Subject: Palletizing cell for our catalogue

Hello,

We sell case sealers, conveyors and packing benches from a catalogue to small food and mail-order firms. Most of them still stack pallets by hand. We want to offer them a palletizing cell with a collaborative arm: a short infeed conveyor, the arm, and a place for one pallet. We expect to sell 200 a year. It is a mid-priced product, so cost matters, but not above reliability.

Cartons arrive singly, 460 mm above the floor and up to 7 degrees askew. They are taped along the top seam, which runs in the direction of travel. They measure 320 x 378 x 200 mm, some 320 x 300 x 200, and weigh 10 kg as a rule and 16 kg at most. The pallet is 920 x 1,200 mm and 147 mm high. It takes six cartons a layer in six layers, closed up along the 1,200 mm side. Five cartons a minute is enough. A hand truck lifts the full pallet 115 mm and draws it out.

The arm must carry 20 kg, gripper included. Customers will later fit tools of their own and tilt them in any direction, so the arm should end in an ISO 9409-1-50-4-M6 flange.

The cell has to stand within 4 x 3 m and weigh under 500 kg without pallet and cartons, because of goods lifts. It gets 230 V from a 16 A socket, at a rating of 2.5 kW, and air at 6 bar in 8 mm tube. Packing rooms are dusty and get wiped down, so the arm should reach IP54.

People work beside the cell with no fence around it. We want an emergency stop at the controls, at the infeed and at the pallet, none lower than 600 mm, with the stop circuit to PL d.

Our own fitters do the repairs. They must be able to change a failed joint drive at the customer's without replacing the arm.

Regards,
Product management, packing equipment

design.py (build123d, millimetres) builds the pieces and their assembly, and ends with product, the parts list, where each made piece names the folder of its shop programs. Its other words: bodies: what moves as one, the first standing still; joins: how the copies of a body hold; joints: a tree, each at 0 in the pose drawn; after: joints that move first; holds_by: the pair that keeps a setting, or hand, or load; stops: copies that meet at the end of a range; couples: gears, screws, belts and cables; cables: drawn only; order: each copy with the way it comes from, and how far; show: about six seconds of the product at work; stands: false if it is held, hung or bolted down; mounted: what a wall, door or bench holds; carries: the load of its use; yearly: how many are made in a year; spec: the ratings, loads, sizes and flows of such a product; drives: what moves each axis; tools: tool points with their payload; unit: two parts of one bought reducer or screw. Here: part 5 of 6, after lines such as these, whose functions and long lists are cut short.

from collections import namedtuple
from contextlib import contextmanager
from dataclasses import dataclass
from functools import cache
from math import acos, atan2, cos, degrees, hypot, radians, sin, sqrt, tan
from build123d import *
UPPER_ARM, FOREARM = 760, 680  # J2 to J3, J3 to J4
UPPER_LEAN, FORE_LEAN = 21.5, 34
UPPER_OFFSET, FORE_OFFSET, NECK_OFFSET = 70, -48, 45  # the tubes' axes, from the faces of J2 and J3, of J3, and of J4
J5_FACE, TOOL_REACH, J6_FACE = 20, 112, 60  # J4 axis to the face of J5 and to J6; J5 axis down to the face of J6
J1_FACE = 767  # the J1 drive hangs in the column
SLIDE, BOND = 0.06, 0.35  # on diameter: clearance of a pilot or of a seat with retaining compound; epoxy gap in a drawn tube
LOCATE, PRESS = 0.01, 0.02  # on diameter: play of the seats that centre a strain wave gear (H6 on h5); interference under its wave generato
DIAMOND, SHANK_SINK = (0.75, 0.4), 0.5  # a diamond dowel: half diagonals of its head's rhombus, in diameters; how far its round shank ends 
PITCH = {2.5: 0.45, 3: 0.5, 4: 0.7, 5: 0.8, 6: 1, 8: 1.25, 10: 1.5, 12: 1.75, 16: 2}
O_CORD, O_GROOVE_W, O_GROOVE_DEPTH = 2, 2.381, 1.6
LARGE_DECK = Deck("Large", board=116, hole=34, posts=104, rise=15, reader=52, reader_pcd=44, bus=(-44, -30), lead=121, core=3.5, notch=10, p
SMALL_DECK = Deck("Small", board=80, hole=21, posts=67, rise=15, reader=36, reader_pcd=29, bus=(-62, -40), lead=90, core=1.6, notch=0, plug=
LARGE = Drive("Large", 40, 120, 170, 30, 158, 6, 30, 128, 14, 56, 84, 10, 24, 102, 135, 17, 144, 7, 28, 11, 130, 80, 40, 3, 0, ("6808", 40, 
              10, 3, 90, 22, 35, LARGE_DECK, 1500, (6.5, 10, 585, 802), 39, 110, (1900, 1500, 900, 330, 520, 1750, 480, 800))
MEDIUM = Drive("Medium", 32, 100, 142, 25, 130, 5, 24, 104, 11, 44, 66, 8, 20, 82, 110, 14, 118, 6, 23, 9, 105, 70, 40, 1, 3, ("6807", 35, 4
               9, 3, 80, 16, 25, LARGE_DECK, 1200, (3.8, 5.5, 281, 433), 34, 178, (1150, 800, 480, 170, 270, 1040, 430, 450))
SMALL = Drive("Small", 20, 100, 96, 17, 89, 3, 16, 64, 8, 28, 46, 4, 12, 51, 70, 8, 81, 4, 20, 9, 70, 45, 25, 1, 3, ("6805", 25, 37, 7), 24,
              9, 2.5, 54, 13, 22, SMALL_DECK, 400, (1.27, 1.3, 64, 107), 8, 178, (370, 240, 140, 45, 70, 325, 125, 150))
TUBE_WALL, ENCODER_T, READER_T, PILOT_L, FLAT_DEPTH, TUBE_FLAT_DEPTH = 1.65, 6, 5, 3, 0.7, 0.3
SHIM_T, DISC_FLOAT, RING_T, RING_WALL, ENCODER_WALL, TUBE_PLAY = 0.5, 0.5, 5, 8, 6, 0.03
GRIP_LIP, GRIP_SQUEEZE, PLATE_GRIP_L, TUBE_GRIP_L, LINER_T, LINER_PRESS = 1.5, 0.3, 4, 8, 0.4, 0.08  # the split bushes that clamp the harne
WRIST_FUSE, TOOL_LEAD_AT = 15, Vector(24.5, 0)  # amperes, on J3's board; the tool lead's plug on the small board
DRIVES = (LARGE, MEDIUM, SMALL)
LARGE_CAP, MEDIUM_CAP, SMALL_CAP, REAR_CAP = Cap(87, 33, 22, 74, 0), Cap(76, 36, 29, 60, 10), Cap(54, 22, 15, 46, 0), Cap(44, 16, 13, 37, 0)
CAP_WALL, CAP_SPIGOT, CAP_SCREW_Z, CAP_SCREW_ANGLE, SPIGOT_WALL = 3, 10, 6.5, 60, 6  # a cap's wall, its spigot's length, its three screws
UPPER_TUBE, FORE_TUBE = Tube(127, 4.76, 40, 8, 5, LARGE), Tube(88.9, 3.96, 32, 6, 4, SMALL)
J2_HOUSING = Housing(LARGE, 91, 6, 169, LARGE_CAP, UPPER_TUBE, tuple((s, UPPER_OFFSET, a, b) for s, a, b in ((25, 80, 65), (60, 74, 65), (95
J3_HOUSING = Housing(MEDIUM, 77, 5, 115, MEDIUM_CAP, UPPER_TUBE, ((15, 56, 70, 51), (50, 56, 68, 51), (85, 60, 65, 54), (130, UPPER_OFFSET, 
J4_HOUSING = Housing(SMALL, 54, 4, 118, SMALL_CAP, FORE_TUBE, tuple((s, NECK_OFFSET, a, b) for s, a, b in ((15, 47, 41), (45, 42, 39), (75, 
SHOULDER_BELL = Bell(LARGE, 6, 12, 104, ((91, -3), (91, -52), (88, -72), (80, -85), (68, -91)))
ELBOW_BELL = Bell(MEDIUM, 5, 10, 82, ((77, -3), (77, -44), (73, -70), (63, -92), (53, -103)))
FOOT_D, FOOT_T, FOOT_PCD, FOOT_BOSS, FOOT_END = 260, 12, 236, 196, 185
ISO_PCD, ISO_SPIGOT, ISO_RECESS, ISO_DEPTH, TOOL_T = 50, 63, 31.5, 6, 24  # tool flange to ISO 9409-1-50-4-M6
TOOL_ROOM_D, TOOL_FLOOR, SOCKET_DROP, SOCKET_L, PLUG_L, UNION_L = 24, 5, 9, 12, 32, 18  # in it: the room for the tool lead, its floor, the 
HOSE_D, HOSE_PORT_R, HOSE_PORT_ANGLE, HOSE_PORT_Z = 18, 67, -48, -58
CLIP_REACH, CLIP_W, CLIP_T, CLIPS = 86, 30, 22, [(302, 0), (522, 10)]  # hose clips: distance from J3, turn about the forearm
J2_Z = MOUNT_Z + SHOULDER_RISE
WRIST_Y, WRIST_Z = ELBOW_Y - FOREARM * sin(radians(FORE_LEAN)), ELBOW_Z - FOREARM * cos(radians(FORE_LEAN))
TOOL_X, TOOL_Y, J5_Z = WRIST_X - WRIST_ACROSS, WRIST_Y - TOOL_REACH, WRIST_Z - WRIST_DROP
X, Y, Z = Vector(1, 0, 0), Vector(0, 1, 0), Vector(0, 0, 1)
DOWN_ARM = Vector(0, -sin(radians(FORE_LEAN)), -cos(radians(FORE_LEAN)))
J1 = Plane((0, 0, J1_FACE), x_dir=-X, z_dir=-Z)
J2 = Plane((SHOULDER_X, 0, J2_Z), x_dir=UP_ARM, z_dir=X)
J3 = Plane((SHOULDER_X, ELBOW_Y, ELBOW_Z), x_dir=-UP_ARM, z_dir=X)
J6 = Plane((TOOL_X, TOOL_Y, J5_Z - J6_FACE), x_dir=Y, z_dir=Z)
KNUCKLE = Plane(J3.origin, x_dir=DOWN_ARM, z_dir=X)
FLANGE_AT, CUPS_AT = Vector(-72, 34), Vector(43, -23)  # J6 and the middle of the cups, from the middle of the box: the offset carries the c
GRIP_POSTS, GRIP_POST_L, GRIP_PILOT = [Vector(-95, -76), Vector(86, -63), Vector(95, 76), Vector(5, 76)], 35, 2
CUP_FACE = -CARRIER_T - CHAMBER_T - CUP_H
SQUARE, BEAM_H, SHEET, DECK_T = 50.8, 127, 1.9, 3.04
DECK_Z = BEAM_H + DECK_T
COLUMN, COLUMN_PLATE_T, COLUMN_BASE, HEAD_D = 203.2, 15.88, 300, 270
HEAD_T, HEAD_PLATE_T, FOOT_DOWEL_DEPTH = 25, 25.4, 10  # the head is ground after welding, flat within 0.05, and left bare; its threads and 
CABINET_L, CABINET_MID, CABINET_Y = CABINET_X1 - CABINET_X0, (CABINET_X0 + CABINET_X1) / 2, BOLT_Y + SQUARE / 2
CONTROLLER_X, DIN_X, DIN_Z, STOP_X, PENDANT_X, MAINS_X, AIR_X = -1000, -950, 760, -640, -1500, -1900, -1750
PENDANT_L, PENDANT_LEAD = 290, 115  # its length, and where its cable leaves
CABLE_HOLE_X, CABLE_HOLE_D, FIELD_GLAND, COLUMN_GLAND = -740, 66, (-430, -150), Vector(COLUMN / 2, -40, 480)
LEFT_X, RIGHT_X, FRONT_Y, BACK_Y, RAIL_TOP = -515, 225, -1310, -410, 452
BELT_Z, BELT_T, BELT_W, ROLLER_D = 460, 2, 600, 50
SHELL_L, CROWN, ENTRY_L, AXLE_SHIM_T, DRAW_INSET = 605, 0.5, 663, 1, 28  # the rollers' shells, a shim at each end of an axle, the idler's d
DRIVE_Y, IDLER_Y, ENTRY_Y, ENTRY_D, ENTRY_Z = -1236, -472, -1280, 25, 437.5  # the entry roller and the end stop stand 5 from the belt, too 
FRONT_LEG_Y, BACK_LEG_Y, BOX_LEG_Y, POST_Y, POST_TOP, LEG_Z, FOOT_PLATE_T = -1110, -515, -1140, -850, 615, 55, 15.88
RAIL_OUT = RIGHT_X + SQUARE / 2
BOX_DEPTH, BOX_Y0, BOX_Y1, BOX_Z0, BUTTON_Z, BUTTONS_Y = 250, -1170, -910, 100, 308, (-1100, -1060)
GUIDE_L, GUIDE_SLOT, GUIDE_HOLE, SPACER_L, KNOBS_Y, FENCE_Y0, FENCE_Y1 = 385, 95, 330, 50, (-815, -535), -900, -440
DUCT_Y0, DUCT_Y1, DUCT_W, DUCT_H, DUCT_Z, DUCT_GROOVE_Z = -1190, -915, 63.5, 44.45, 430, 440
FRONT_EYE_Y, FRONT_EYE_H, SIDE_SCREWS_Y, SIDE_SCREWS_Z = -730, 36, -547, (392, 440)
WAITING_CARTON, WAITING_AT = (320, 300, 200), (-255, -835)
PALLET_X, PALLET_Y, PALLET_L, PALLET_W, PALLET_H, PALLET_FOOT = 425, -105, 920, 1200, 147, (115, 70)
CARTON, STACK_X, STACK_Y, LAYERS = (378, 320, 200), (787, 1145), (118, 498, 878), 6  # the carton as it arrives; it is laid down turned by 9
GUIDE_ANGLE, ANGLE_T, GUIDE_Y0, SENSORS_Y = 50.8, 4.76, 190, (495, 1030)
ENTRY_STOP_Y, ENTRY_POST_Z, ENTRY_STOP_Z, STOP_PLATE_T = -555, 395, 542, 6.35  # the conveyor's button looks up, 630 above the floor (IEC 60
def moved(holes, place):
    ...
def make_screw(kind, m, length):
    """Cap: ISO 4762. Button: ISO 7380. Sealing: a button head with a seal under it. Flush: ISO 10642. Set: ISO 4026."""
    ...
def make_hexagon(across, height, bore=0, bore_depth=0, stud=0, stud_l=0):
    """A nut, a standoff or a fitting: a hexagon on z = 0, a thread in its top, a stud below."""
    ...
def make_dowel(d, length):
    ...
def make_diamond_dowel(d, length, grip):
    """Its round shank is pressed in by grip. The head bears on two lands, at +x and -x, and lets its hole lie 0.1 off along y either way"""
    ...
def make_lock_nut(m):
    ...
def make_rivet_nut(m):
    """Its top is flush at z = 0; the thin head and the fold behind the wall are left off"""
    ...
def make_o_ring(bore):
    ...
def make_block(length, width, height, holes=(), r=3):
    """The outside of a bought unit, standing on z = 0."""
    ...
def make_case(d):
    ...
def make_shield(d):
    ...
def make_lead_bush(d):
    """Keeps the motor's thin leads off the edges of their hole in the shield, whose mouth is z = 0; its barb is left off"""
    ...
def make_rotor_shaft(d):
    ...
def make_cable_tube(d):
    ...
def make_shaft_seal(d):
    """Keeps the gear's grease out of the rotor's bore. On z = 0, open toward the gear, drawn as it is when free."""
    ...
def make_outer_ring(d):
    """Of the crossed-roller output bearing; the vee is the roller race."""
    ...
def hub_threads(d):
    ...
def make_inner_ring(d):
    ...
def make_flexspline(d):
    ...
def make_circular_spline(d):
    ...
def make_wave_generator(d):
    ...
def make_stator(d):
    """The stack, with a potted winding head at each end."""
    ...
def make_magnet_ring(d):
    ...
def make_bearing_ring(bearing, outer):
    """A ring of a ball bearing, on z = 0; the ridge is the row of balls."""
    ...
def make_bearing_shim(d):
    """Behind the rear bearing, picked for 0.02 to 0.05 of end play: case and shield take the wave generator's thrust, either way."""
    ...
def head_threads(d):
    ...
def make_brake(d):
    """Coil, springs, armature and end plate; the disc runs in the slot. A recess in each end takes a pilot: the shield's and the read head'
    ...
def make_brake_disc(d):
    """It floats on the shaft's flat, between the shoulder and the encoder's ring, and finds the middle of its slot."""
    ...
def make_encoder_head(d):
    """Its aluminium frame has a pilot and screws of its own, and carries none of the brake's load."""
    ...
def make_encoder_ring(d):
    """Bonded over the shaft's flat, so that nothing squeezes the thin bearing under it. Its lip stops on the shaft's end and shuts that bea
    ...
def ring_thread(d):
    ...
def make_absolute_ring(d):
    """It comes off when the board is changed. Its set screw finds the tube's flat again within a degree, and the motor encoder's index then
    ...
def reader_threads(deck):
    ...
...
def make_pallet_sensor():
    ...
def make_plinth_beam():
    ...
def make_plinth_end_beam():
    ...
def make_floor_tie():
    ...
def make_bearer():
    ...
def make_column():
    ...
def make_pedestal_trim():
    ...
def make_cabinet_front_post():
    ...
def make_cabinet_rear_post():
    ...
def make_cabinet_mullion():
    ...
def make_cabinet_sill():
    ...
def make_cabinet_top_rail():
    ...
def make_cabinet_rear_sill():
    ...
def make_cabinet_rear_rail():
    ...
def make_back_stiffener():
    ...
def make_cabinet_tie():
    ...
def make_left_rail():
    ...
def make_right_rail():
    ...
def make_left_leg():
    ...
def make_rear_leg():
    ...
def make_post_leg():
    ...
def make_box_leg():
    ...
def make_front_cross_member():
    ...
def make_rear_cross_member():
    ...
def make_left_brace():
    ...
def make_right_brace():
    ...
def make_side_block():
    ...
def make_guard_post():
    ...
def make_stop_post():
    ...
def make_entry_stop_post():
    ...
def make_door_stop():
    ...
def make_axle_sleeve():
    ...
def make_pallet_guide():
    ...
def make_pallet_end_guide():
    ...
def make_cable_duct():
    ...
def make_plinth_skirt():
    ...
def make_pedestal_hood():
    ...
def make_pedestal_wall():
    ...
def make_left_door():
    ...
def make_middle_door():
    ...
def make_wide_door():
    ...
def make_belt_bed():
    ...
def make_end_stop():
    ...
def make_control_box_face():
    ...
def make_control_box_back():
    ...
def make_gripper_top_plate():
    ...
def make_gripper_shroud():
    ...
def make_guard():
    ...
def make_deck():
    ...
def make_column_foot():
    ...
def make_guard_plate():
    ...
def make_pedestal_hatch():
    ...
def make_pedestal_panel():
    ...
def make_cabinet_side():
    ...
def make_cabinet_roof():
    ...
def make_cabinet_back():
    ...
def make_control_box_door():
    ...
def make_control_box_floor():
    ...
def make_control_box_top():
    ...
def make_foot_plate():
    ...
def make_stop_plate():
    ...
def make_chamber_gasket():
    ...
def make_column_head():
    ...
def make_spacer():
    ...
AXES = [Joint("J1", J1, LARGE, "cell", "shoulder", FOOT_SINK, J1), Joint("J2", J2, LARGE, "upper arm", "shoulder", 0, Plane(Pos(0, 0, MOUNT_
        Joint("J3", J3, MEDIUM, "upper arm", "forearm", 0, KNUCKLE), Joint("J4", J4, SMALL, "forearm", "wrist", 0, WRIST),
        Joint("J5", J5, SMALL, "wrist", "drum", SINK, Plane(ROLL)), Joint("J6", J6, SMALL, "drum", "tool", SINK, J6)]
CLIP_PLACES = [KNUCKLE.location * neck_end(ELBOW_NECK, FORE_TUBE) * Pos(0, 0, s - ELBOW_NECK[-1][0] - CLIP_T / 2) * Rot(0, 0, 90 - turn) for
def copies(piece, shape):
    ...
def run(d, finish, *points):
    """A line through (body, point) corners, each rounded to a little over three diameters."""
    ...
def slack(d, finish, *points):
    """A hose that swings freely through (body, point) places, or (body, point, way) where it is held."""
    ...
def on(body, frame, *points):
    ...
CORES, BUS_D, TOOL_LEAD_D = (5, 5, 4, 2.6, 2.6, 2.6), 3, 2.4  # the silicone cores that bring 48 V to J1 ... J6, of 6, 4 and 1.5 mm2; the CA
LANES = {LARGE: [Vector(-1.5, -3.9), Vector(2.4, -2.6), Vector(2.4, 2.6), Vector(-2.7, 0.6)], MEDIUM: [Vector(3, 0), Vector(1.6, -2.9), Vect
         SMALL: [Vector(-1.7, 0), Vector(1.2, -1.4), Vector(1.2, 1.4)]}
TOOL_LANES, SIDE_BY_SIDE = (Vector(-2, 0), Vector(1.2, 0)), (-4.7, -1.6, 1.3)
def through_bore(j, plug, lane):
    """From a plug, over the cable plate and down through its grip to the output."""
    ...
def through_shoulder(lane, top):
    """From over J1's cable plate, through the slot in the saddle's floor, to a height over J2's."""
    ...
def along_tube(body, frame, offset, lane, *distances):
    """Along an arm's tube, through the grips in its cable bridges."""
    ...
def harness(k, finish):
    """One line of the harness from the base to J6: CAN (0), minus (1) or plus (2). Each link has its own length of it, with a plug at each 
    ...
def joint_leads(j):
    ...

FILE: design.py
def arm_cables():
    j6, air = AXES[-1], "blue plastic"
    clips = [(*p, DOWN_ARM) for clip in CLIP_PLACES for p in on("forearm", clip, (CLIP_REACH, 0, 0), (CLIP_REACH, 0, CLIP_T))]
    port, mouth, inlet = ELBOW_PORT[0], moved(ELBOW_PORT, KNUCKLE.location)[0], moved(DRUM_PORT, J6.location)[0]
    ejector, union = CUPS_AT + Vector(EJECTOR_AT.X, EJECTOR_AT.Y), FLANGE_AT + Z * (ISO_DEPTH - GRIP_PILOT - UNION_L)
    tail = FLANGE_AT + Vector(0, SOCKET_AT.X - 1.5 - PLUG_L, SOCKET_AT.Z - TOOL_FACE - GRIP_PILOT)  # of the tool plug
    wide, narrow, (lead, last) = LANES[LARGE][3], LANES[MEDIUM][3], TOOL_LANES
    return [
        *(line for k, finish in enumerate(("violet plastic", "black rubber", "red rubber")) for line in harness(k, finish)),
        run(TOOL_LEAD_D, "black rubber", *through_bore(j6, TOOL_LEAD_AT + Z * (SMALL.board_z + 6), lead), *on("tool", J6, lead + Z * SOCKET_AT.Z, SOCKET_AT + X * SOCKET_L)),
        run(3, "black rubber", *on("tool", GRIPPER, tail - X * 1.5, tail + (-1.5, -18, 0), CUPS_AT + (-20, 0, tail.Z), CUPS_AT + (-20, 0, -40), ejector + (3, -13.5, -40))),
        run(3, "black rubber", *on("tool", GRIPPER, tail + X * 1.5, tail + (1.5, -12, 0), (60, -50, 20), (126, 0, 20), SWITCH_AT + (3, -4, -17), SWITCH_AT + (3, -4, 0))),
        run(6, air, *on("cell", J1, (AIR_PORT, 0, FOOT_END)), *through_shoulder(wide, 180), *on("upper arm", J2, (64, -32, 180), (64, -32, 118)),
            *along_tube("upper arm", J2, UPPER_OFFSET, wide, 125, UPPER_ARM - 130), *on("upper arm", J3, (85, 30, 75), (48, 40, 92), (48, 40, 144), narrow + Z * 144),
            *on("forearm", J3, narrow, narrow - Z * 66), *on("forearm", KNUCKLE, port.at + port.along * 30, port.at)),
        # Beyond the last clip the hose hangs in a bow of 485; J4 and J5 draw its ends 355 apart at most.
        slack(HOSE_D, "dark grey rubber", ("forearm", mouth.at - mouth.along * 18, -mouth.along), ("forearm", (-72, -442, 1588)), *clips, ("forearm", (-5, -753, 1177)),
              ("drum", (-45, -838, 1125)), ("drum", (-163, -801, 1112)), ("drum", inlet.at + Z * 18, -Z)),
        run(4, air, *on("drum", J6, DRUM_PORT[0].at, (0, HOSE_PORT_R, 76), (0, 42.5, 76), (0, 42.5, 116), last + Z * 116, last + Z * 80, Vector(), UNION_THREAD[0].at + Z * TOOL_FLOOR)),
        run(4, air, *on("tool", GRIPPER, union, FLANGE_AT - Z * 60, ejector + (-32, -21, -60), ejector + (-12, -7, -60))),
        run(4, air, *on("tool", CHAMBER, SENSE_AT + Z * 8, SENSE_AT + Z * 18), *on("tool", GRIPPER, SWITCH_AT - Z * 13, SWITCH_AT)),
        *(lead for j in AXES for lead in joint_leads(j)),
    ]

def cell_cables():
    cell = lambda d, finish, *points: run(d, finish, *(("cell", p) for p in points))
    unit = {piece: DIN_X + x for piece, x, _, _ in DIN_UNITS}
    y, low, high, top, side = CABINET_Y - 40, DIN_Z - 45, DIN_Z + 45, DECK_Z + CONTROLLER_H, CONTROLLER_X + 200
    cores = lambda d, colour, a, b, rise: [cell(d, c + " plastic", (a, v, high), (a, v, high + rise), (b, v, high + rise), (b, v, high)) for c, v in ((colour, y - 4), ("blue", y + 4))]
    first, second = (DIN_X + x for piece, x, _, _ in DIN_UNITS if piece == "Contactor")
    foot, rail = J1_FACE - FOOT_END - DECK_T - 18, LEFT_X - SQUARE / 2 - 6
    entry_stop, start_stop, pallet_stop = (frame.from_local_coords(STOP_TERMINALS) for frame in (ENTRY_STOP, START_STOP, PALLET_STOP))
    earth, terminal, lug = "#9acd32 plastic", unit["Earth terminal"], lambda stud, beyond=0: stud.from_local_coords(LUG_END + X * beyond)
    return [
        cell(3, earth, (unit["Main breaker"] - 4, y, 650), (terminal + 5, y, 675), (terminal + 5, y, low)),
        cell(3, earth, (terminal, y, low), (terminal, y, 670), (BACK_STUD.origin.X, y, 670), lug(BACK_STUD, 47), lug(BACK_STUD)),
        cell(3, earth, (terminal - 5, y, low), (terminal - 5, y, 560), lug(DECK_STUD, 40) + Z * 380, lug(DECK_STUD, 40), lug(DECK_STUD)),
        cell(3, earth, (terminal, y, high), (terminal, y, 870), lug(FRAME_STUD, 57), lug(FRAME_STUD)),
        cell(4, earth, (terminal, y + 8, low), (terminal, y + 8, 640), lug(CONTROLLER_STUD, 22) + Z * 90, lug(CONTROLLER_STUD, 22), lug(CONTROLLER_STUD)),
        cell(4, earth, (terminal + 4, y + 14, high), (terminal + 4, y + 14, high + 30), (unit["Field supply"] - 12, y + 14, high + 30), (unit["Field supply"] - 12, y + 14, high)),
        *(run(3, earth, (door.name, lug(a)), (door.name, lug(a, 80)), ("cell", lug(b, 80)), ("cell", lug(b))) for door in DOORS for a, b in [door_studs(door)]),
        cell(8, "blue plastic", (AIR_X, CABINET_Y - 6, GLAND_Z), (AIR_X, 40, GLAND_Z), (AIR_X + 100, 40, 290), (CONTROLLER_X - 200, 40, 290)),
        cell(8, "black rubber", PLUG_PLACE.origin, (MAINS_X, 280, PLUG_PLACE.origin.Z), (MAINS_X, 280, GLAND_Z), (MAINS_X, 60, GLAND_Z), (unit["Main breaker"] - 200, 60, 560), (unit["Main breaker"], y, 640), (unit["Main breaker"], y, low)),
        *cores(4, "brown", unit["Main breaker"] + 8, unit["Field supply"] - 12, 30),
        *cores(4, "brown", unit["Main breaker"] - 8, first, 80),
        *cores(4, "brown", first + 12, second - 12, 30),
        *cores(3, "red", unit["Field supply"] + 12, unit["PLC"] - 30, 30),
        *cores(3, "red", unit["PLC"] + 30, unit["Safety relay"] - 7, 30),
        *cores(3, "red", unit["Safety relay"] + 7, first - 10, 30),
        *cores(3, "red", unit["Safety relay"], second + 10, 100),
        *(cell(2.5, "orange plastic", (a, y - 16, high), (a, y - 16, high + rise), (b, y - 16, high + rise), (b, y - 16, high))
          for a, b, rise in ((unit["Safety relay"] + 7, first - 10, 20), (first + 12, second - 12, 20), (second + 10, unit["Safety relay"] - 7, 45))),
        cell(8, "black rubber", (second, y, low), (second, y, 620), (side - 40, 40, 540), (side - 40, 40, top)),
        cell(5, "grey plastic", (unit["PLC"], y, low), (unit["PLC"], y, 620), (CONTROLLER_X, 40, 540), (CONTROLLER_X, 40, top)),
        cell(5, "yellow plastic", (STOP_X, BACK_OUT - 48, STOP_Z), (STOP_X, 60, STOP_Z), (unit["Safety relay"], 60, STOP_Z), (unit["Safety relay"], 60, high)),
        cell(5, "yellow plastic", (unit["Safety relay"], y, low), (unit["Safety relay"], y, 620), (CONTROLLER_X + 90, 40, 540), (CONTROLLER_X + 90, 40, top)),
        cell(7, "black rubber", (PENDANT_X + PENDANT_LEAD, BACK_OUT + 28, HOLDER_Z + 2), (PENDANT_X + PENDANT_LEAD, BACK_OUT + 28, 560), (PENDANT_X, BACK_OUT + 75, 400), (PENDANT_X, BACK_OUT + 75, GLAND_Z), (PENDANT_X, 0, GLAND_Z), (CONTROLLER_X - 200, 0, GLAND_Z)),
        cell(14, "black rubber", (side, 14, 220), (CABLE_HOLE_X, 14, 220), (CABLE_HOLE_X, 14, 60), (-55, 14, 60), (-POWER_PORT, 0, 400), (-POWER_PORT, 0, foot)),
        cell(8, "blue plastic", (side, -10, 220), (CABLE_HOLE_X, -10, 220), (CABLE_HOLE_X, -10, 60), (-AIR_PORT, -10, 60), (-AIR_PORT, 0, 400), (-AIR_PORT, 0, foot)),
        cell(7, "black rubber", (unit["PLC"] + 30, y, low), (unit["PLC"] + 30, y, 660), (CABLE_HOLE_X + 18, 0, 560), (CABLE_HOLE_X + 18, 0, 80), (*FIELD_GLAND, 50), (*FIELD_GLAND, 200), (FIELD_GLAND[0], -320, 200),
             (BOX_GLAND.X, -780, BOX_GLAND.Z), (BOX_GLAND.X, -990, BOX_GLAND.Z), (BOX_X0 + SHEET + CARD_H, -1020, 200)),
        cell(5, "black rubber", (RAIL_OUT - SQUARE - 6, DRIVE_Y + 6, LEAD_Z + 9), (RAIL_OUT - SQUARE - 9, LEAD_YS[0], LEAD_Z), (RAIL_OUT + 30, LEAD_YS[0], LEAD_Z), (RAIL_OUT + 30, LEAD_YS[1], LEAD_Z - 2),
             (RIGHT_X - 2, LEAD_YS[1] - 2, LEAD_Z - 2), (RIGHT_X - 2, LEAD_YS[1] - 2, 350), (BOX_X0 + SHEET + CARD_H, -1000, 240)),
        cell(4, "black rubber", (RAIL_OUT + 28, POST_Y - SQUARE / 2 - 26, LEAD_Z + 3), (RAIL_OUT + 28, LEAD_YS[1] + 3, LEAD_Z + 3), (RIGHT_X + 3, LEAD_YS[1] + 3, LEAD_Z + 3), (RIGHT_X + 3, LEAD_YS[1] + 3, 335), (BOX_X0 + SHEET + CARD_H, -985, 230)),
        cell(4, "black rubber", FRONT_EYE.origin + (6, -30, 4), (RAIL_OUT - 8, KNOBS_Y[0] + 20, RAIL_TOP + 2), (RAIL_OUT - 8, POST_Y - 30, RAIL_TOP + 2), (RAIL_OUT + 6, POST_Y - 46, RAIL_TOP + 4),
             (RAIL_OUT + 14, DUCT_Y1 + 5, LEAD_Z + 12), (RAIL_OUT + 20, LEAD_YS[1] - 3, LEAD_Z + 3), (RIGHT_X + 3, LEAD_YS[1] - 3, LEAD_Z + 3), (RIGHT_X + 3, LEAD_YS[1] - 3, 325), (BOX_X0 + SHEET + CARD_H, -975, 220)),
        cell(5, "yellow plastic", entry_stop, entry_stop - X * 45, (entry_stop.X - 45, ENTRY_STOP_Y, 500), (rail, ENTRY_STOP_Y - 60, 400), (rail, BOX_STOP_GLAND.Y + 60, 400),
             (rail, BOX_STOP_GLAND.Y, BOX_STOP_GLAND.Z), BOX_STOP_GLAND + X * 55, (BOX_X0 + 55, BOX_STOP_GLAND.Y, 230), (BOX_X0 + SHEET + CARD_H, BOX_STOP_GLAND.Y, 230)),
        cell(4, "yellow plastic", start_stop, start_stop + X * 45, (start_stop.X + 45, start_stop.Y, 640), (RAIL_OUT + 52, start_stop.Y, 560), (RAIL_OUT + 52, start_stop.Y, LEAD_Z - 2),
             (RAIL_OUT + 52, LEAD_YS[1] + 3.5, LEAD_Z - 2), (RIGHT_X - 2.5, LEAD_YS[1] + 3.5, LEAD_Z - 2), (RIGHT_X - 2.5, LEAD_YS[1] + 3.5, 315), (BOX_X0 + SHEET + CARD_H, -970, 200)),
        cell(5, "yellow plastic", (unit["PLC"] + 30, y, 665), (unit["Safety relay"] - 7, y, 675), (unit["Safety relay"] - 7, y, low)),
        cell(5, "yellow plastic", pallet_stop, (pallet_stop.X, pallet_stop.Y, 120), (pallet_stop.X + 25, pallet_stop.Y, 2.5), (pallet_stop.X + 25, pallet_stop.Y - 90, 2.5), (310, pallet_stop.Y - 90, 2.5), (310, 360, 2.5), (STOP_GLAND_X + 60, 330, 2.5),
             (STOP_GLAND_X, 280, GLAND_Z), (STOP_GLAND_X, 55, GLAND_Z), (STOP_GLAND_X, 55, 560), (unit["Safety relay"] + 7, 70, 600), (unit["Safety relay"] + 7, y, 670), (unit["Safety relay"] + 7, y, low)),
        *(cell(2.5, "blue plastic", (RAIL_OUT - 47, b + k, BUTTON_Z), (130, b + k, BUTTON_Z), (BOX_X0 + SHEET + CARD_H, b + k + 45, 245)) for b in BUTTONS_Y for k in (-3, 3)),
        *(cell(4, "black rubber", h.at - Z * 8, h.at - Z * 70, COLUMN_GLAND + (42, k, 70), COLUMN_GLAND + (42, k, 0), COLUMN_GLAND + (-60, k, 0), (COLUMN / 2 - 60, COLUMN_GLAND.Y + k, 40),
               (CABLE_HOLE_X - 16, k, 40), (CABLE_HOLE_X - 16, k, 180), (side, k, 180)) for h, k in zip(moved(FOOT_SOCKETS, J1.location), (2.3, -2.3))),
        *(cell(4, "black rubber", (GUIDE_X - 48, s, SENSOR_Z), (350 - 12 * k, s, SENSOR_Z), (340 - 12 * k, 330 + 12 * k, 2), (STOP_X + 20 * k, 300 + 12 * k, 2), (SENSOR_GLANDS_X[k] + 60, 300 + 12 * k, 2),
               (SENSOR_GLANDS_X[k], 280, GLAND_Z), (SENSOR_GLANDS_X[k], 70, GLAND_Z), (unit["PLC"] - 330, 70, 600), (unit["PLC"] - 40 + 15 * k, y, 660), (unit["PLC"] - 40 + 15 * k, y, low))
          for k, s in enumerate(SENSORS_Y)),
    ]


def pose(x, y, z, turn=0):
    """Joint values that bring the middle of the cups' face to a point, plumb, with the gripper square to the cell or turned from there."""
    x, y, _ = Vector(x, y) - (CUPS_AT - FLANGE_AT).rotate(Axis.Z, turn)
    out = sqrt(x * x + y * y - TOOL_X**2)
    swing = (degrees(atan2(y, x) - atan2(-out, TOOL_X)) + 180) % 360 - 180
    reach, rise = out - TOOL_REACH, z - CUP_FACE - GRIPPER.position.Z + WRIST_Z - J2_Z
    span = hypot(reach, rise)
    shoulder = degrees(atan2(reach, rise) - acos((UPPER_ARM**2 + span**2 - FOREARM**2) / (2 * UPPER_ARM * span))) - UPPER_LEAN
    elbow = degrees(acos((span**2 - UPPER_ARM**2 - FOREARM**2) / (2 * UPPER_ARM * FOREARM))) - FOLD
    return {name: round(value, 2) for name, value in (("J1", swing), ("J2", shoulder), ("J3", elbow), ("J4", -shoulder - elbow), ("J6", turn - swing))}


FOLD, PICK_Z, STACK_TOP = 180 - FORE_LEAN - UPPER_LEAN, BELT_Z + WAITING_CARTON[2] + 1, PALLET_H + LAYERS * CARTON[2]


if __name__ == "__main__":
    assembly = Compound(children=[
        *copies("Plinth beam", make_plinth_beam()),  # Plinth beam
        *copies("Plinth end beam", make_plinth_end_beam()),  # Plinth end beam
        *copies("Floor tie", make_floor_tie()),  # Floor tie
        *copies("Bearer", make_bearer()),  # Bearer
        *copies("Plinth skirt", make_plinth_skirt()),  # Plinth skirt
        *copies("Deck", make_deck()),  # Deck
        *copies("Rivet nut M6", make_rivet_nut(6)),  # Rivet nut M6
        *copies("Earth stud", make_earth_stud()),  # Earth stud
        *copies("Ring lug", make_ring_lug()),  # Ring lug
        *copies("Lock nut M6", make_lock_nut(6)),  # Lock nut M6
        *copies("Deck bush", make_deck_bush()),  # Deck bush
        *copies("Cable gland", make_fitting(bore=10)),  # Cable gland
        *copies("Lock nut M16", make_hexagon(20, 5, 16, 5)),  # Lock nut M16
        *copies("Column foot", make_column_foot()),  # Column foot
        *copies("Column", make_column()),  # Column
        *copies("Column head", make_column_head()),  # Column head
        *copies("Cap screw M12x40", make_screw("Cap", 12, 40)),  # Cap screw M12x40
        *copies("Pedestal hood", make_pedestal_hood()),  # Pedestal hood
        *copies("Pedestal end", make_pedestal_end()),  # Pedestal end
        *copies("Pedestal trim", make_pedestal_trim()),  # Pedestal trim
        *copies("Cap screw M6x50", make_screw("Cap", 6, 50)),  # Cap screw M6x50
        *copies("Pedestal wall", make_pedestal_wall()),  # Pedestal wall
        *copies("Rivet nut M4", make_rivet_nut(4)),  # Rivet nut M4
        *copies("Pedestal hatch", make_pedestal_hatch()),  # Pedestal hatch
        *copies("Button screw M4x10", make_screw("Button", 4, 10)),  # Button screw M4x10
        *copies("Pedestal panel", make_pedestal_panel()),  # Pedestal panel
        *copies("Button screw M4x14", make_screw("Button", 4, 14)),  # Button screw M4x14
        *copies("Controller", make_controller()),  # Controller
        *copies("Cap screw M6x16", make_screw("Cap", 6, 16)),  # Cap screw M6x16
        *copies("Cabinet front post", make_cabinet_front_post()),  # Cabinet front post
        *copies("Cabinet tie", make_cabinet_tie()),  # Cabinet tie
        *copies("Cabinet rear post", make_cabinet_rear_post()),  # Cabinet rear post
        *copies("Cabinet side", make_cabinet_side()),  # Cabinet side
        *copies("Cabinet sill", make_cabinet_sill()),  # Cabinet sill
        *copies("Cabinet rear sill", make_cabinet_rear_sill()),  # Cabinet rear sill
        *copies("Cabinet top rail", make_cabinet_top_rail()),  # Cabinet top rail
        *copies("Cabinet rear rail", make_cabinet_rear_rail()),  # Cabinet rear rail
        *copies("Cabinet mullion", make_cabinet_mullion()),  # Cabinet mullion
        *copies("Back stiffener", make_back_stiffener()),  # Back stiffener
        *copies("Cabinet roof", make_cabinet_roof()),  # Cabinet roof
        *copies("Door stop", make_door_stop()),  # Door stop
        *copies("Hinge pin", make_hinge_pin()),  # Hinge pin
        *copies("Hinge block", make_hinge_block()),  # Hinge block
        *copies("Left door", make_left_door()),  # Left door
        *copies("Middle door", make_middle_door()),  # Middle door
        *copies("Wide door", make_wide_door()),  # Wide door
        *copies("Cap screw M12x25", make_screw("Cap", 12, 25)),  # Cap screw M12x25
        *copies("Door latch", make_latch()),  # Door latch
        *copies("Latch spindle", make_latch_spindle()),  # Latch spindle
        *copies("Latch cam", make_latch_cam()),  # Latch cam
        *copies("Button screw M5x8", make_screw("Button", 5, 8)),  # Button screw M5x8
        *copies("Cabinet back", make_cabinet_back()),  # Cabinet back
        *copies("DIN rail", make_din_rail()),  # DIN rail
        *copies("Button screw M4x8", make_screw("Button", 4, 8)),  # Button screw M4x8
        *copies("Lock nut M4", make_lock_nut(4)),  # Lock nut M4
        *copies("Earth terminal", make_din_unit(*DIN_UNITS[0][2:])),  # Earth terminal
        *copies("Main breaker", make_din_unit(*DIN_UNITS[1][2:])),  # Main breaker
        *copies("Field supply", make_din_unit(*DIN_UNITS[2][2:])),  # Field supply
        *copies("PLC", make_din_unit(*DIN_UNITS[3][2:])),  # PLC
        *copies("Safety relay", make_din_unit(*DIN_UNITS[4][2:])),  # Safety relay
        *copies("Contactor", make_din_unit(*DIN_UNITS[5][2:])),  # Contactor
        *copies("Stop button", make_button(40, 28)),  # Stop button
        *copies("Button nut", make_hexagon(27, 6, 22, 6)),  # Button nut
        *copies("Air fitting", make_fitting()),  # Air fitting
        *copies("Pendant holder", make_pendant_holder()),  # Pendant holder
        *copies("Mains plug", make_mains_plug()),  # Mains plug
        *copies("Teach pendant", make_pendant()),  # Teach pendant
        *copies("Foot dowel", make_dowel(8, 20)),  # Foot dowel
        *copies("Foot diamond dowel", make_diamond_dowel(8, 20, FOOT_DOWEL_DEPTH)),  # Foot diamond dowel
        *copies("Foot", make_foot()),  # Foot
        *copies("Large drive case", make_case(LARGE)),  # Large drive case
        *copies("Large stator", make_stator(LARGE)),  # Large stator
        *copies("Large rotor shaft", make_rotor_shaft(LARGE)),  # Large rotor shaft
        *copies("Large magnet ring", make_magnet_ring(LARGE)),  # Large magnet ring
        *copies("Large bearing inner ring", make_bearing_ring(LARGE.bearing, outer=False)),  # Large bearing inner ring
        *copies("Large bearing outer ring", make_bearing_ring(LARGE.bearing, outer=True)),  # Large bearing outer ring
        *copies("Large shaft seal", make_shaft_seal(LARGE)),  # Large shaft seal
        *copies("Large bearing shim", make_bearing_shim(LARGE)),  # Large bearing shim
        *copies("Large bearing shield", make_shield(LARGE)),  # Large bearing shield
        *copies("Cap screw M3x16", make_screw("Cap", 3, 16)),  # Cap screw M3x16
        *copies("Large wave generator", make_wave_generator(LARGE)),  # Large wave generator
        *copies("Large flexspline", make_flexspline(LARGE)),  # Large flexspline
        *copies("Large output ring", make_inner_ring(LARGE)),  # Large output ring
        *copies("Large circular spline", make_circular_spline(LARGE)),  # Large circular spline
        *copies("Large output bearing", make_outer_ring(LARGE)),  # Large output bearing
        *copies("Large ring dowel", make_diamond_dowel(LARGE.ring_m, LARGE.ring_dowel_l, LARGE.ring_grip)),  # Large ring dowel
        *copies("Large output dowel", make_diamond_dowel(LARGE.hub_m, LARGE.dowel_l, LARGE.hub_grip)),  # Large output dowel
        *copies("Large cable tube", make_cable_tube(LARGE)),  # Large cable tube
        *copies("Large tube bearing inner ring", make_bearing_ring(LARGE.tube_bearing, outer=False)),  # Large tube bearing inner ring
        *copies("Large tube bearing outer ring", make_bearing_ring(LARGE.tube_bearing, outer=True)),  # Large tube bearing outer ring
        *copies("Large brake disc", make_brake_disc(LARGE)),  # Large brake disc
        *copies("Large brake", make_brake(LARGE)),  # Large brake
        *copies("Large encoder ring", make_encoder_ring(LARGE)),  # Large encoder ring
        *copies("Large encoder head", make_encoder_head(LARGE)),  # Large encoder head
        *copies("Cap screw M2.5x8", make_screw("Cap", 2.5, 8)),  # Cap screw M2.5x8
        *copies("Standoff 35", make_standoff(35)),  # Standoff 35
        *copies("Large drive board", make_board(LARGE.deck)),  # Large drive board
        *copies("Standoff 15", make_standoff(15)),  # Standoff 15
        *copies("Large absolute ring", make_absolute_ring(LARGE)),  # Large absolute ring
        *copies("Large tube liner", make_tube_liner(LARGE)),  # Large tube liner
        *copies("Set screw M2.5x8", make_screw("Set", 2.5, 8)),  # Set screw M2.5x8
        *copies("Large cable plate", make_cable_plate(LARGE_DECK)),  # Large cable plate
        *copies("Large absolute reader", make_reader(LARGE_DECK)),  # Large absolute reader
        *copies("Button screw M3x6", make_screw("Button", 3, 6)),  # Button screw M3x6
        *copies("Cap screw M6x45", make_screw("Cap", 6, 45)),  # Cap screw M6x45
        *copies("Large face seal", make_face_seal(LARGE)),  # Large face seal
        *copies("Large cable grip", make_grip(LARGE.deck.grip, LARGE.bundle, PLATE_GRIP_L)),  # Large cable grip
        *copies("Large tube grip", make_grip(LARGE.tube_bore, LARGE.bundle, TUBE_GRIP_L)),  # Large tube grip
        *copies("Base output flange", make_base_output_flange()),  # Base output flange
        *copies("Cap screw M10x25", make_screw("Cap", 10, 25)),  # Cap screw M10x25
        *copies("Connector plate", make_connector_plate()),  # Connector plate
        *copies("Base connector", make_base_connector()),  # Base connector
        *copies("Lock nut M25", make_hexagon(30, 5, 25, 5)),  # Lock nut M25
        *copies("Foot air fitting", make_fitting(inner=6)),  # Foot air fitting
        *copies("Shoulder", make_shoulder()),  # Shoulder
        *copies("Turntable dowel", make_diamond_dowel(8, 16, DISH_DOWEL_DEPTH)),  # Turntable dowel
        *copies("Flush screw M6x25", make_screw("Flush", 6, 25)),  # Flush screw M6x25
        *copies("Foot socket", make_foot_socket()),  # Foot socket
        *copies("Upper arm tube", make_upper_arm_tube()),  # Upper arm tube
        *copies("Shoulder housing", make_housing(J2_HOUSING)),  # Shoulder housing
        *copies("Large cable bridge", make_cable_bridge(UPPER_TUBE)),  # Large cable bridge
        *copies("Cap seal 168", make_o_ring(168)),  # Cap seal 168
        *copies("Large cap", make_cap(LARGE_CAP)),  # Large cap
        *copies("Sealing screw M3x8", make_screw("Sealing", 3, 8)),  # Sealing screw M3x8
        *copies("Elbow housing", make_housing(J3_HOUSING)),  # Elbow housing
        *copies("Medium drive case", make_case(MEDIUM)),  # Medium drive case
        *copies("Medium stator", make_stator(MEDIUM)),  # Medium stator
        *copies("Medium rotor shaft", make_rotor_shaft(MEDIUM)),  # Medium rotor shaft
        *copies("Medium magnet ring", make_magnet_ring(MEDIUM)),  # Medium magnet ring
        *copies("Medium bearing inner ring", make_bearing_ring(MEDIUM.bearing, outer=False)),  # Medium bearing inner ring
        *copies("Medium bearing outer ring", make_bearing_ring(MEDIUM.bearing, outer=True)),  # Medium bearing outer ring
        *copies("Medium shaft seal", make_shaft_seal(MEDIUM)),  # Medium shaft seal
        *copies("Medium bearing shim", make_bearing_shim(MEDIUM)),  # Medium bearing shim
        *copies("Medium bearing shield", make_shield(MEDIUM)),  # Medium bearing shield
        *copies("Medium wave generator", make_wave_generator(MEDIUM)),  # Medium wave generator
        *copies("Medium flexspline", make_flexspline(MEDIUM)),  # Medium flexspline
        *copies("Medium output ring", make_inner_ring(MEDIUM)),  # Medium output ring
        *copies("Medium circular spline", make_circular_spline(MEDIUM)),  # Medium circular spline
        *copies("Medium output bearing", make_outer_ring(MEDIUM)),  # Medium output bearing
        *copies("Medium ring dowel", make_diamond_dowel(MEDIUM.ring_m, MEDIUM.ring_dowel_l, MEDIUM.ring_grip)),  # Medium ring dowel
        *copies("Medium output dowel", make_diamond_dowel(MEDIUM.hub_m, MEDIUM.dowel_l, MEDIUM.hub_grip)),  # Medium output dowel
        *copies("Medium cable tube", make_cable_tube(MEDIUM)),  # Medium cable tube
        *copies("Medium tube bearing inner ring", make_bearing_ring(MEDIUM.tube_bearing, outer=False)),  # Medium tube bearing inner ring
        *copies("Medium tube bearing outer ring", make_bearing_ring(MEDIUM.tube_bearing, outer=True)),  # Medium tube bearing outer ring
        *copies("Medium brake disc", make_brake_disc(MEDIUM)),  # Medium brake disc
        *copies("Medium brake", make_brake(MEDIUM)),  # Medium brake
        *copies("Medium encoder ring", make_encoder_ring(MEDIUM)),  # Medium encoder ring
        *copies("Medium encoder head", make_encoder_head(MEDIUM)),  # Medium encoder head
        *copies("Cap screw M3x25", make_screw("Cap", 3, 25)),  # Cap screw M3x25
        *copies("Standoff 25", make_standoff(25)),  # Standoff 25
        *copies("Medium drive board", make_board(MEDIUM.deck)),  # Medium drive board
        *copies("Medium absolute ring", make_absolute_ring(MEDIUM)),  # Medium absolute ring
        *copies("Medium tube liner", make_tube_liner(MEDIUM)),  # Medium tube liner
        *copies("Cap screw M5x35", make_screw("Cap", 5, 35)),  # Cap screw M5x35
        *copies("Medium face seal", make_face_seal(MEDIUM)),  # Medium face seal
        *copies("Medium cable grip", make_grip(MEDIUM.deck.grip, MEDIUM.bundle, PLATE_GRIP_L)),  # Medium cable grip
        *copies("Medium tube grip", make_grip(MEDIUM.tube_bore, MEDIUM.bundle, TUBE_GRIP_L)),  # Medium tube grip
        *copies("Cap seal 146", make_o_ring(146)),  # Cap seal 146
        *copies("Medium cap", make_cap(MEDIUM_CAP)),  # Medium cap
        *copies("Flush screw M5x12", make_screw("Flush", 5, 12)),  # Flush screw M5x12
        *copies("Vent plug", make_vent_plug()),  # Vent plug
        *copies("Cover seal 108", make_o_ring(108)),  # Cover seal 108
        *copies("Shoulder cover", make_cover(SHOULDER_BELL)),  # Shoulder cover
        *copies("Forearm tube", make_forearm_tube()),  # Forearm tube
        *copies("Elbow knuckle", make_elbow_knuckle()),  # Elbow knuckle
        *copies("Small cable bridge", make_cable_bridge(FORE_TUBE)),  # Small cable bridge
        *copies("Wrist pitch housing", make_housing(J4_HOUSING)),  # Wrist pitch housing
        *copies("Small drive case", make_case(SMALL)),  # Small drive case
        *copies("Small stator", make_stator(SMALL)),  # Small stator
        *copies("Small rotor shaft", make_rotor_shaft(SMALL)),  # Small rotor shaft
        *copies("Small magnet ring", make_magnet_ring(SMALL)),  # Small magnet ring

        *copies("Small bearing inner ring", make_bearing_ring(SMALL.bearing, outer=False)),  # Small bearing inner ring
        *copies("Small bearing outer ring", make_bearing_ring(SMALL.bearing, outer=True)),  # Small bearing outer ring
        *copies("Small shaft seal", make_shaft_seal(SMALL)),  # Small shaft seal
        *copies("Small bearing shim", make_bearing_shim(SMALL)),  # Small bearing shim
        *copies("Small bearing shield", make_shield(SMALL)),  # Small bearing shield
        *copies("Lead bush", make_lead_bush(SMALL)),  # Lead bush
        *copies("Cap screw M2.5x14", make_screw("Cap", 2.5, 14)),  # Cap screw M2.5x14
        *copies("Small wave generator", make_wave_generator(SMALL)),  # Small wave generator
        *copies("Small flexspline", make_flexspline(SMALL)),  # Small flexspline
        *copies("Small output ring", make_inner_ring(SMALL)),  # Small output ring
        *copies("Small circular spline", make_circular_spline(SMALL)),  # Small circular spline
        *copies("Small output bearing", make_outer_ring(SMALL)),  # Small output bearing
        *copies("Small ring dowel", make_diamond_dowel(SMALL.ring_m, SMALL.ring_dowel_l, SMALL.ring_grip)),  # Small ring dowel
        *copies("Small output dowel", make_diamond_dowel(SMALL.hub_m, SMALL.dowel_l, SMALL.hub_grip)),  # Small output dowel
        *copies("Small cable tube", make_cable_tube(SMALL)),  # Small cable tube
        *copies("Small tube bearing inner ring", make_bearing_ring(SMALL.tube_bearing, outer=False)),  # Small tube bearing inner ring
        *copies("Small tube bearing outer ring", make_bearing_ring(SMALL.tube_bearing, outer=True)),  # Small tube bearing outer ring
        *copies("Small brake disc", make_brake_disc(SMALL)),  # Small brake disc
        *copies("Small brake", make_brake(SMALL)),  # Small brake
        *copies("Small encoder ring", make_encoder_ring(SMALL)),  # Small encoder ring
        *copies("Small encoder head", make_encoder_head(SMALL)),  # Small encoder head
        *copies("Cap screw M3x20", make_screw("Cap", 3, 20)),  # Cap screw M3x20
        *copies("Standoff 22", make_standoff(22)),  # Standoff 22
        *copies("Small drive board", make_board(SMALL.deck)),  # Small drive board
        *copies("Small absolute ring", make_absolute_ring(SMALL)),  # Small absolute ring
        *copies("Small tube liner", make_tube_liner(SMALL)),  # Small tube liner
        *copies("Small cable plate", make_cable_plate(SMALL_DECK)),  # Small cable plate
        *copies("Small absolute reader", make_reader(SMALL_DECK)),  # Small absolute reader
        *copies("Small face seal", make_face_seal(SMALL)),  # Small face seal
        *copies("Small cable grip", make_grip(SMALL.deck.grip, SMALL.bundle, PLATE_GRIP_L)),  # Small cable grip
        *copies("Small tube grip", make_grip(SMALL.tube_bore, SMALL.bundle, TUBE_GRIP_L)),  # Small tube grip
        *copies("Cap seal 102", make_o_ring(102)),  # Cap seal 102
        *copies("Small cap", make_cap(SMALL_CAP)),  # Small cap
        *copies("Flush screw M4x10", make_screw("Flush", 4, 10)),  # Flush screw M4x10
        *copies("Elbow hose fitting", make_fitting(across=22, bore=6)),  # Elbow hose fitting
        *copies("Hose clip", make_hose_clip()),  # Hose clip
        *copies("Cap screw M4x14", make_screw("Cap", 4, 14)),  # Cap screw M4x14
        *copies("Cap screw M8x20", make_screw("Cap", 8, 20)),  # Cap screw M8x20
        *copies("Cover seal 86", make_o_ring(86)),  # Cover seal 86
        *copies("Elbow cover", make_cover(ELBOW_BELL)),  # Elbow cover
        *copies("Wrist housing", make_wrist_housing()),  # Wrist housing
        *copies("Roll output flange", make_roll_output_flange()),  # Roll output flange
        *copies("Cap screw M4x16", make_screw("Cap", 4, 16)),  # Cap screw M4x16
        *copies("White cap", make_cap(SMALL_CAP)),  # White cap
        *copies("Cap seal 82", make_o_ring(82)),  # Cap seal 82
        *copies("Rear cap", make_cap(REAR_CAP)),  # Rear cap
        *copies("Tool housing", make_tool_housing()),  # Tool housing
        *copies("Tool flange", make_tool_flange()),  # Tool flange
        *copies("Tool socket", make_tool_socket()),  # Tool socket
        *copies("Drum hose fitting", make_fitting(across=22, bore=6, inner=4)),  # Drum hose fitting
        *copies("Flush screw M4x12", make_screw("Flush", 4, 12)),  # Flush screw M4x12
        *copies("Carrier plate", make_carrier_plate()),  # Carrier plate
        *copies("Tool dowel", make_dowel(6, 12)),  # Tool dowel
        *copies("Rotary union", make_rotary_union()),  # Rotary union
        *copies("Chamber gasket", make_chamber_gasket()),  # Chamber gasket
        *copies("Vacuum chamber", make_vacuum_chamber()),  # Vacuum chamber
        *copies("Cap screw M4x20", make_screw("Cap", 4, 20)),  # Cap screw M4x20
        *copies("Gripper post", make_hexagon(7, GRIP_POST_L, 4, 9, 4, 7)),  # Gripper post
        *copies("Sense fitting", make_fitting(5, 8, 8, 4, 2.5)),  # Sense fitting
        *copies("Ejector", make_ejector()),  # Ejector
        *copies("Suction cup", make_suction_cup()),  # Suction cup
        *copies("Gripper top plate", make_gripper_top_plate()),  # Gripper top plate
        *copies("Rivet nut M3", make_rivet_nut(3)),  # Rivet nut M3
        *copies("Gripper top cover", make_gripper_top_cover()),  # Gripper top cover
        *copies("Vacuum switch", make_vacuum_switch()),  # Vacuum switch
        *copies("Cap screw M3x14", make_screw("Cap", 3, 14)),  # Cap screw M3x14
        *copies("Tool plug", make_tool_plug()),  # Tool plug
        *copies("Gripper shroud", make_gripper_shroud()),  # Gripper shroud
        *copies("Button screw M3x10", make_screw("Button", 3, 10)),  # Button screw M3x10
        *copies("Left rail", make_left_rail()),  # Left rail
        *copies("Belt bed", make_belt_bed()),  # Belt bed
        *copies("Nip guard", make_nip_guard()),  # Nip guard
        *copies("End stop", make_end_stop()),  # End stop
        *copies("Right rail", make_right_rail()),  # Right rail
        *copies("Left leg", make_left_leg()),  # Left leg
        *copies("Rear leg", make_rear_leg()),  # Rear leg
        *copies("Post leg", make_post_leg()),  # Post leg
        *copies("Foot plate", make_foot_plate()),  # Foot plate
        *copies("Rear cross member", make_rear_cross_member()),  # Rear cross member
        *copies("Left brace", make_left_brace()),  # Left brace
        *copies("Right brace", make_right_brace()),  # Right brace
        *copies("Control box face", make_control_box_face()),  # Control box face
        *copies("Control box back", make_control_box_back()),  # Control box back
        *copies("Control box floor", make_control_box_floor()),  # Control box floor
        *copies("Control box top", make_control_box_top()),  # Control box top
        *copies("Box leg", make_box_leg()),  # Box leg
        *copies("Front cross member", make_front_cross_member()),  # Front cross member
        *copies("Entry stop post", make_entry_stop_post()),  # Entry stop post
        *copies("Stop plate", make_stop_plate()),  # Stop plate
        *copies("Side block", make_side_block()),  # Side block
        *copies("Side plate", make_side_plate()),  # Side plate
        *copies("Foot nut", make_hexagon(24, 8, 16, 8)),  # Foot nut
        *copies("Levelling foot", make_levelling_foot()),  # Levelling foot
        *copies("Rivet nut M8", make_rivet_nut(8)),  # Rivet nut M8
        *copies("Left rail plug", make_tube_plug(LEFT_RAIL, plug_insert(LEFT_RAIL))),  # Left rail plug
        *copies("Button screw M8x12", make_screw("Button", 8, 12)),  # Button screw M8x12
        *copies("Right rail plug", make_tube_plug(RIGHT_RAIL, plug_insert(RIGHT_RAIL))),  # Right rail plug
        *copies("Post plug", make_tube_plug(POST_LEG)),  # Post plug
        *copies("Motor roller", make_roller(ROLLER_D, 14, SHELL_L, CROWN)),  # Motor roller
        *copies("Motor axle", make_axle(14, 44, SHELL_L)),  # Motor axle
        *copies("Idler roller", make_roller(ROLLER_D, 14, SHELL_L, CROWN)),  # Idler roller
        *copies("Idler axle", make_axle(14, 17, SHELL_L, DRAW_THREADS)),  # Idler axle
        *copies("Entry roller", make_roller(ENTRY_D, 12, ENTRY_L)),  # Entry roller
        *copies("Entry axle", make_axle(12, 14, ENTRY_L)),  # Entry axle
        *copies("Axle shim", make_axle_shim()),  # Axle shim
        *copies("Axle sleeve", make_axle_sleeve()),  # Axle sleeve
        *copies("Button screw M8x65", make_screw("Button", 8, 65)),  # Button screw M8x65
        *copies("Belt", make_belt()),  # Belt
        *copies("Cap screw M5x45", make_screw("Cap", 5, 45)),  # Cap screw M5x45
        *copies("Front eye", make_block(22, 60, FRONT_EYE_H, FRONT_EYE_SCREWS)),  # Front eye
        *copies("Stop box", make_stop_box()),  # Stop box
        *copies("Side guide", make_side_guide()),  # Side guide
        *copies("Cap screw M8x55", make_screw("Cap", 8, 55)),  # Cap screw M8x55
        *copies("Guide knob", make_knob(*KNOBS["Guide knob"])),  # Guide knob
        *copies("Spacer", make_spacer()),  # Spacer
        *copies("Guide fence", make_guide_fence()),  # Guide fence
        *copies("Tall knob", make_knob(*KNOBS["Tall knob"])),  # Tall knob
        *copies("Fence knob", make_knob(*KNOBS["Fence knob"])),  # Fence knob
        *copies("Photo eye", make_block(28, 130, 26, EYE_SCREWS)),  # Photo eye
        *copies("Cap screw M4x30", make_screw("Cap", 4, 30)),  # Cap screw M4x30
        *copies("Long cable bush", make_bush(SQUARE)),  # Long cable bush
        *copies("Cable bush", make_bush(7)),  # Cable bush
        *copies("Cable duct", make_cable_duct()),  # Cable duct
        *copies("Duct plug", make_tube_plug(DUCT)),  # Duct plug
        *copies("Button screw M6x16", make_screw("Button", 6, 16)),  # Button screw M6x16
        *copies("Roller drive card", make_block(120, 80, CARD_H, CARD_SCREWS)),  # Roller drive card
        *copies("Control box door", make_control_box_door()),  # Control box door
        *copies("Push button", make_button(36, 9)),  # Push button
        *copies("Waiting carton", make_carton(*WAITING_CARTON)),  # Waiting carton
        *copies("Deck plug", make_deck_plug()),  # Deck plug
        *copies("Guard plate", make_guard_plate()),  # Guard plate
        *copies("Guard post", make_guard_post()),  # Guard post
        *copies("Guard post plug", make_tube_plug(GUARD_STAND)),  # Guard post plug
        *copies("Stop post", make_stop_post()),  # Stop post
        *copies("Pallet guide", make_pallet_guide()),  # Pallet guide
        *copies("Pallet end guide", make_pallet_end_guide()),  # Pallet end guide
        *copies("Pallet sensor", make_pallet_sensor()),  # Pallet sensor
        *copies("Sensor nut", make_hexagon(18, 6, 12, 6)),  # Sensor nut
        *copies("Guard", make_guard()),  # Guard
        *copies("Guard collar", make_guard_collar()),  # Guard collar
        *copies("Button screw M6x20", make_screw("Button", 6, 20)),  # Button screw M6x20
        *copies("Pallet", make_pallet()),  # Pallet
        *copies("Pallet mat", make_pallet_mat()),  # Pallet mat
        *copies("Carton", make_carton(*CARTON)),  # Carton
    ])


# ================================================================ the product
def made(names, material, finish, folder=None):
    return {name: {"folder": folder or name.lower().replace(" ", "_"), "material": material, "finish": finish} for name in names.split(", ")}


def bought(name, what, finish, material=None, grams=None, threads=(), **more):
    given = {"finish": finish, "material": material, "grams": grams, "threads": list(threads), **more}
    return {name: {"bought": what, **{k: v for k, v in given.items() if v}}}


def diamond_dowel(name, d, length, grip):
    return bought(name, f"diamond locating pin {d} x {length}, hardened and ground, shank {d + PRESS:g} x {grip - SHANK_SINK:g}, head {d - SLIDE:g}", "steel")


def thread(male, d, z0, z1, pitch=None):
    return {"male": male, "d": d, "pitch": pitch or PITCH[d], "from": [0, 0, z0], "to": [0, 0, z1]}


def female(holes, depth):
    return [{"male": False, "d": h.tap, "pitch": h.pitch, "from": list(h.at), "to": list(h.at + h.along * depth)} for h in holes]


def sized(what):
    return ", ".join(f"{d.name} {what}" for d in DRIVES)


def drive_parts(d):
    gear = f"strain wave reducer size {d.size}, {d.ratio}:1, hollow, with crossed-roller output bearing"
    motor = f"frameless brushless motor {d.stator} mm, 48 V {d.watts} W, {d.torque[0]} N m"
    brake, encoder = f"spring-applied disc brake 24 V, {d.torque[1]} N m, with an encoder mount", f"of an incremental encoder, 4096 lines and index, bore {d.nose}"
    bearing, tube_bearing = ("sealed ball bearing {}-2RS {}x{}x{}".format(*b) for b in (d.bearing, d.tube_bearing))
    rows = [("output bearing", gear, "steel", d.grams[0]), ("output ring", gear, "steel", d.grams[1], female(hub_threads(d), d.hub_floor)), ("circular spline", gear, "blackened steel", d.grams[2]),
            ("flexspline", gear, "steel", d.grams[3]), ("wave generator", gear, "steel", d.grams[4]), ("stator", motor, "copper", d.grams[5]), ("magnet ring", motor, "nickel", d.grams[6]),
            ("brake", brake, "blackened steel", round(0.88 * d.grams[7]), female(head_threads(d), 6)), ("brake disc", brake, "steel", round(0.12 * d.grams[7])),
            ("encoder head", f"read head {encoder}, in an aluminium frame", "aluminium", d.size), ("encoder ring", "code ring " + encoder, "steel", d.size // 2),
            ("absolute ring", f"magnetic ring of a 20 bit absolute encoder, bore {d.tube_seat}", "steel", d.size // 2, female(ring_thread(d), RING_WALL)),
            ("bearing inner ring", bearing, "steel", d.size // 3), ("bearing outer ring", bearing, "steel", d.size // 2),
            ("tube bearing inner ring", tube_bearing, "steel", d.size // 12), ("tube bearing outer ring", tube_bearing, "steel", d.size // 10)]
    parts = {k: v for what, name, finish, grams, *threads in rows for k, v in bought(f"{d.name} {what}", name, finish, None, grams, *threads).items()}
    return (parts | diamond_dowel(f"{d.name} output dowel", d.hub_m, d.dowel_l, d.hub_grip) | diamond_dowel(f"{d.name} ring dowel", d.ring_m, d.ring_dowel_l, d.ring_grip)
            | bought(f"{d.name} shaft seal", "radial shaft seal {}x{}x{}".format(d.tube_seat, *d.tube_seal), "black rubber", "rubber NBR")
            | bought(f"{d.name} cable grip", f"split strain-relief bush, hole {d.deck.grip}, for a bundle of {d.bundle}", "black rubber", "rubber NBR")
            | bought(f"{d.name} tube grip", f"split strain-relief bush, hole {d.tube_bore:.1f}, for a bundle of {d.bundle}", "black rubber", "rubber NBR")
            | bought(f"{d.name} tube liner", f"PTFE sleeve {d.tube_bore:.1f} x {LINER_T}, flared", "white plastic", "PTFE")
            | bought(f"{d.name} bearing shim", f"shim ring for a bearing's outer ring, {d.bearing[2]} mm", "steel", "spring steel"))


WHITE, LIGHT, DARK, CAP_GREY = "#eeeeec paint", "#d9dad7 paint", "#4c4d4f paint", "#5c5d5f plastic"
STEEL, ALUMINIUM = "mild steel S235", "aluminium 6061-T6"
# Screws go in with medium threadlocker, except in polycarbonate and on covers; fittings, the output flanges' seats and the connector plate get sealant.
STANDARD = {"Cap": ("ISO4762", "blackened steel"), "Button": ("ISO7380", "zinc steel"), "Flush": ("ISO10642", WHITE), "Set": ("ISO4026", "blackened steel")}
TABLE = [
    made("Foot, Shoulder, Shoulder housing, Elbow housing, Elbow knuckle, Wrist pitch housing, Wrist housing, Tool housing", "aluminium A356", WHITE),
    made("Upper arm tube, Forearm tube, Shoulder cover, Elbow cover", ALUMINIUM, WHITE),
    made("Large cap, Medium cap, Small cap, Rear cap", "PC-ABS", CAP_GREY),
    made("White cap", "PC-ABS", "#eeeeec plastic", "small_cap"),
    made("Hose clip", "ASA", "black plastic"),
    made(f"{sized('drive case')}, {sized('bearing shield')}, Base output flange, Roll output flange, Tool flange, Connector plate, Carrier plate, Vacuum chamber, Spacer", ALUMINIUM, "aluminium"),
    made(sized("rotor shaft"), "steel C45", "steel"),
    made(sized("cable tube") + ", Large cable plate, Small cable plate, Large cable bridge, Small cable bridge, Guide fence, Axle sleeve", "stainless steel 304", "stainless steel"),
    made(sized("drive board"), "FR4", "green plastic"),
    made("Chamber gasket", "rubber NBR", "black rubber"),
    made(sized("face seal"), "rubber NBR", "light grey rubber"),
    made("Gripper top plate", "aluminium 5052-H32", LIGHT),
    made("Gripper top cover", "aluminium 5052-H32", "#2a2a2b paint"),
    made("Gripper shroud", "PC", "#dcdcdc plastic"),
    made("Guard", "PC", "clear"),
    made("Side guide", ALUMINIUM, LIGHT),
    made("Cable duct", ALUMINIUM, "#6a6b6d paint"),
    made("Column head, Column, Column foot, Pedestal hood, Pedestal end, Pedestal trim", STEEL, DARK),
    made("Plinth beam, Plinth end beam, Floor tie, Bearer, Plinth skirt, Deck", STEEL, "#b9bab8 paint"),
    made("Pedestal wall, Pedestal hatch, Pedestal panel, Cabinet front post, Cabinet rear post, Cabinet mullion, Cabinet sill, Cabinet top rail, Cabinet tie, Cabinet side, Cabinet roof, "
         "Cabinet rear sill, Cabinet rear rail, Back stiffener, Nip guard, Entry stop post, Stop plate, "
         "Cabinet back, Left door, Middle door, Wide door, Door stop, Left rail, Right rail, Belt bed, End stop, Left leg, Rear leg, Post leg, Box leg, Foot plate, Front cross member, Rear cross member, "
         "Left brace, Right brace, Side block, Side plate, Control box face, Control box back, Control box floor, Control box top, Control box door, Pallet guide, Pallet end guide, Guard post, Guard plate, Stop post", STEEL, LIGHT),
    *map(drive_parts, DRIVES),
    *(bought(f"{k.name} absolute reader", f"read head of a 20 bit absolute encoder with battery-free turn counter, {k.reader} mm", "black plastic", None, k.reader // 3, female(reader_threads(k), READER_T)) for k in (LARGE_DECK, SMALL_DECK)),
    *(bought(f"Standoff {n}", f"hexagon standoff M3 x {n}, male-female", "brass", "brass C360", None, [thread(True, 3, 0, -5), thread(False, 3, n, n - 7)]) for n in (15, 22, 25, 35)),
    *(bought(f"Cap seal {2 * (c.r - CAP_WALL)}", f"ORING {2 * (c.r - CAP_WALL)}x{O_CORD}", "black rubber") for c in (LARGE_CAP, MEDIUM_CAP, SMALL_CAP, REAR_CAP)),
    *(bought(f"Cover seal {cover_seal(b)}", f"ORING {cover_seal(b)}x{O_CORD}", "black rubber") for b in (SHOULDER_BELL, ELBOW_BELL)),
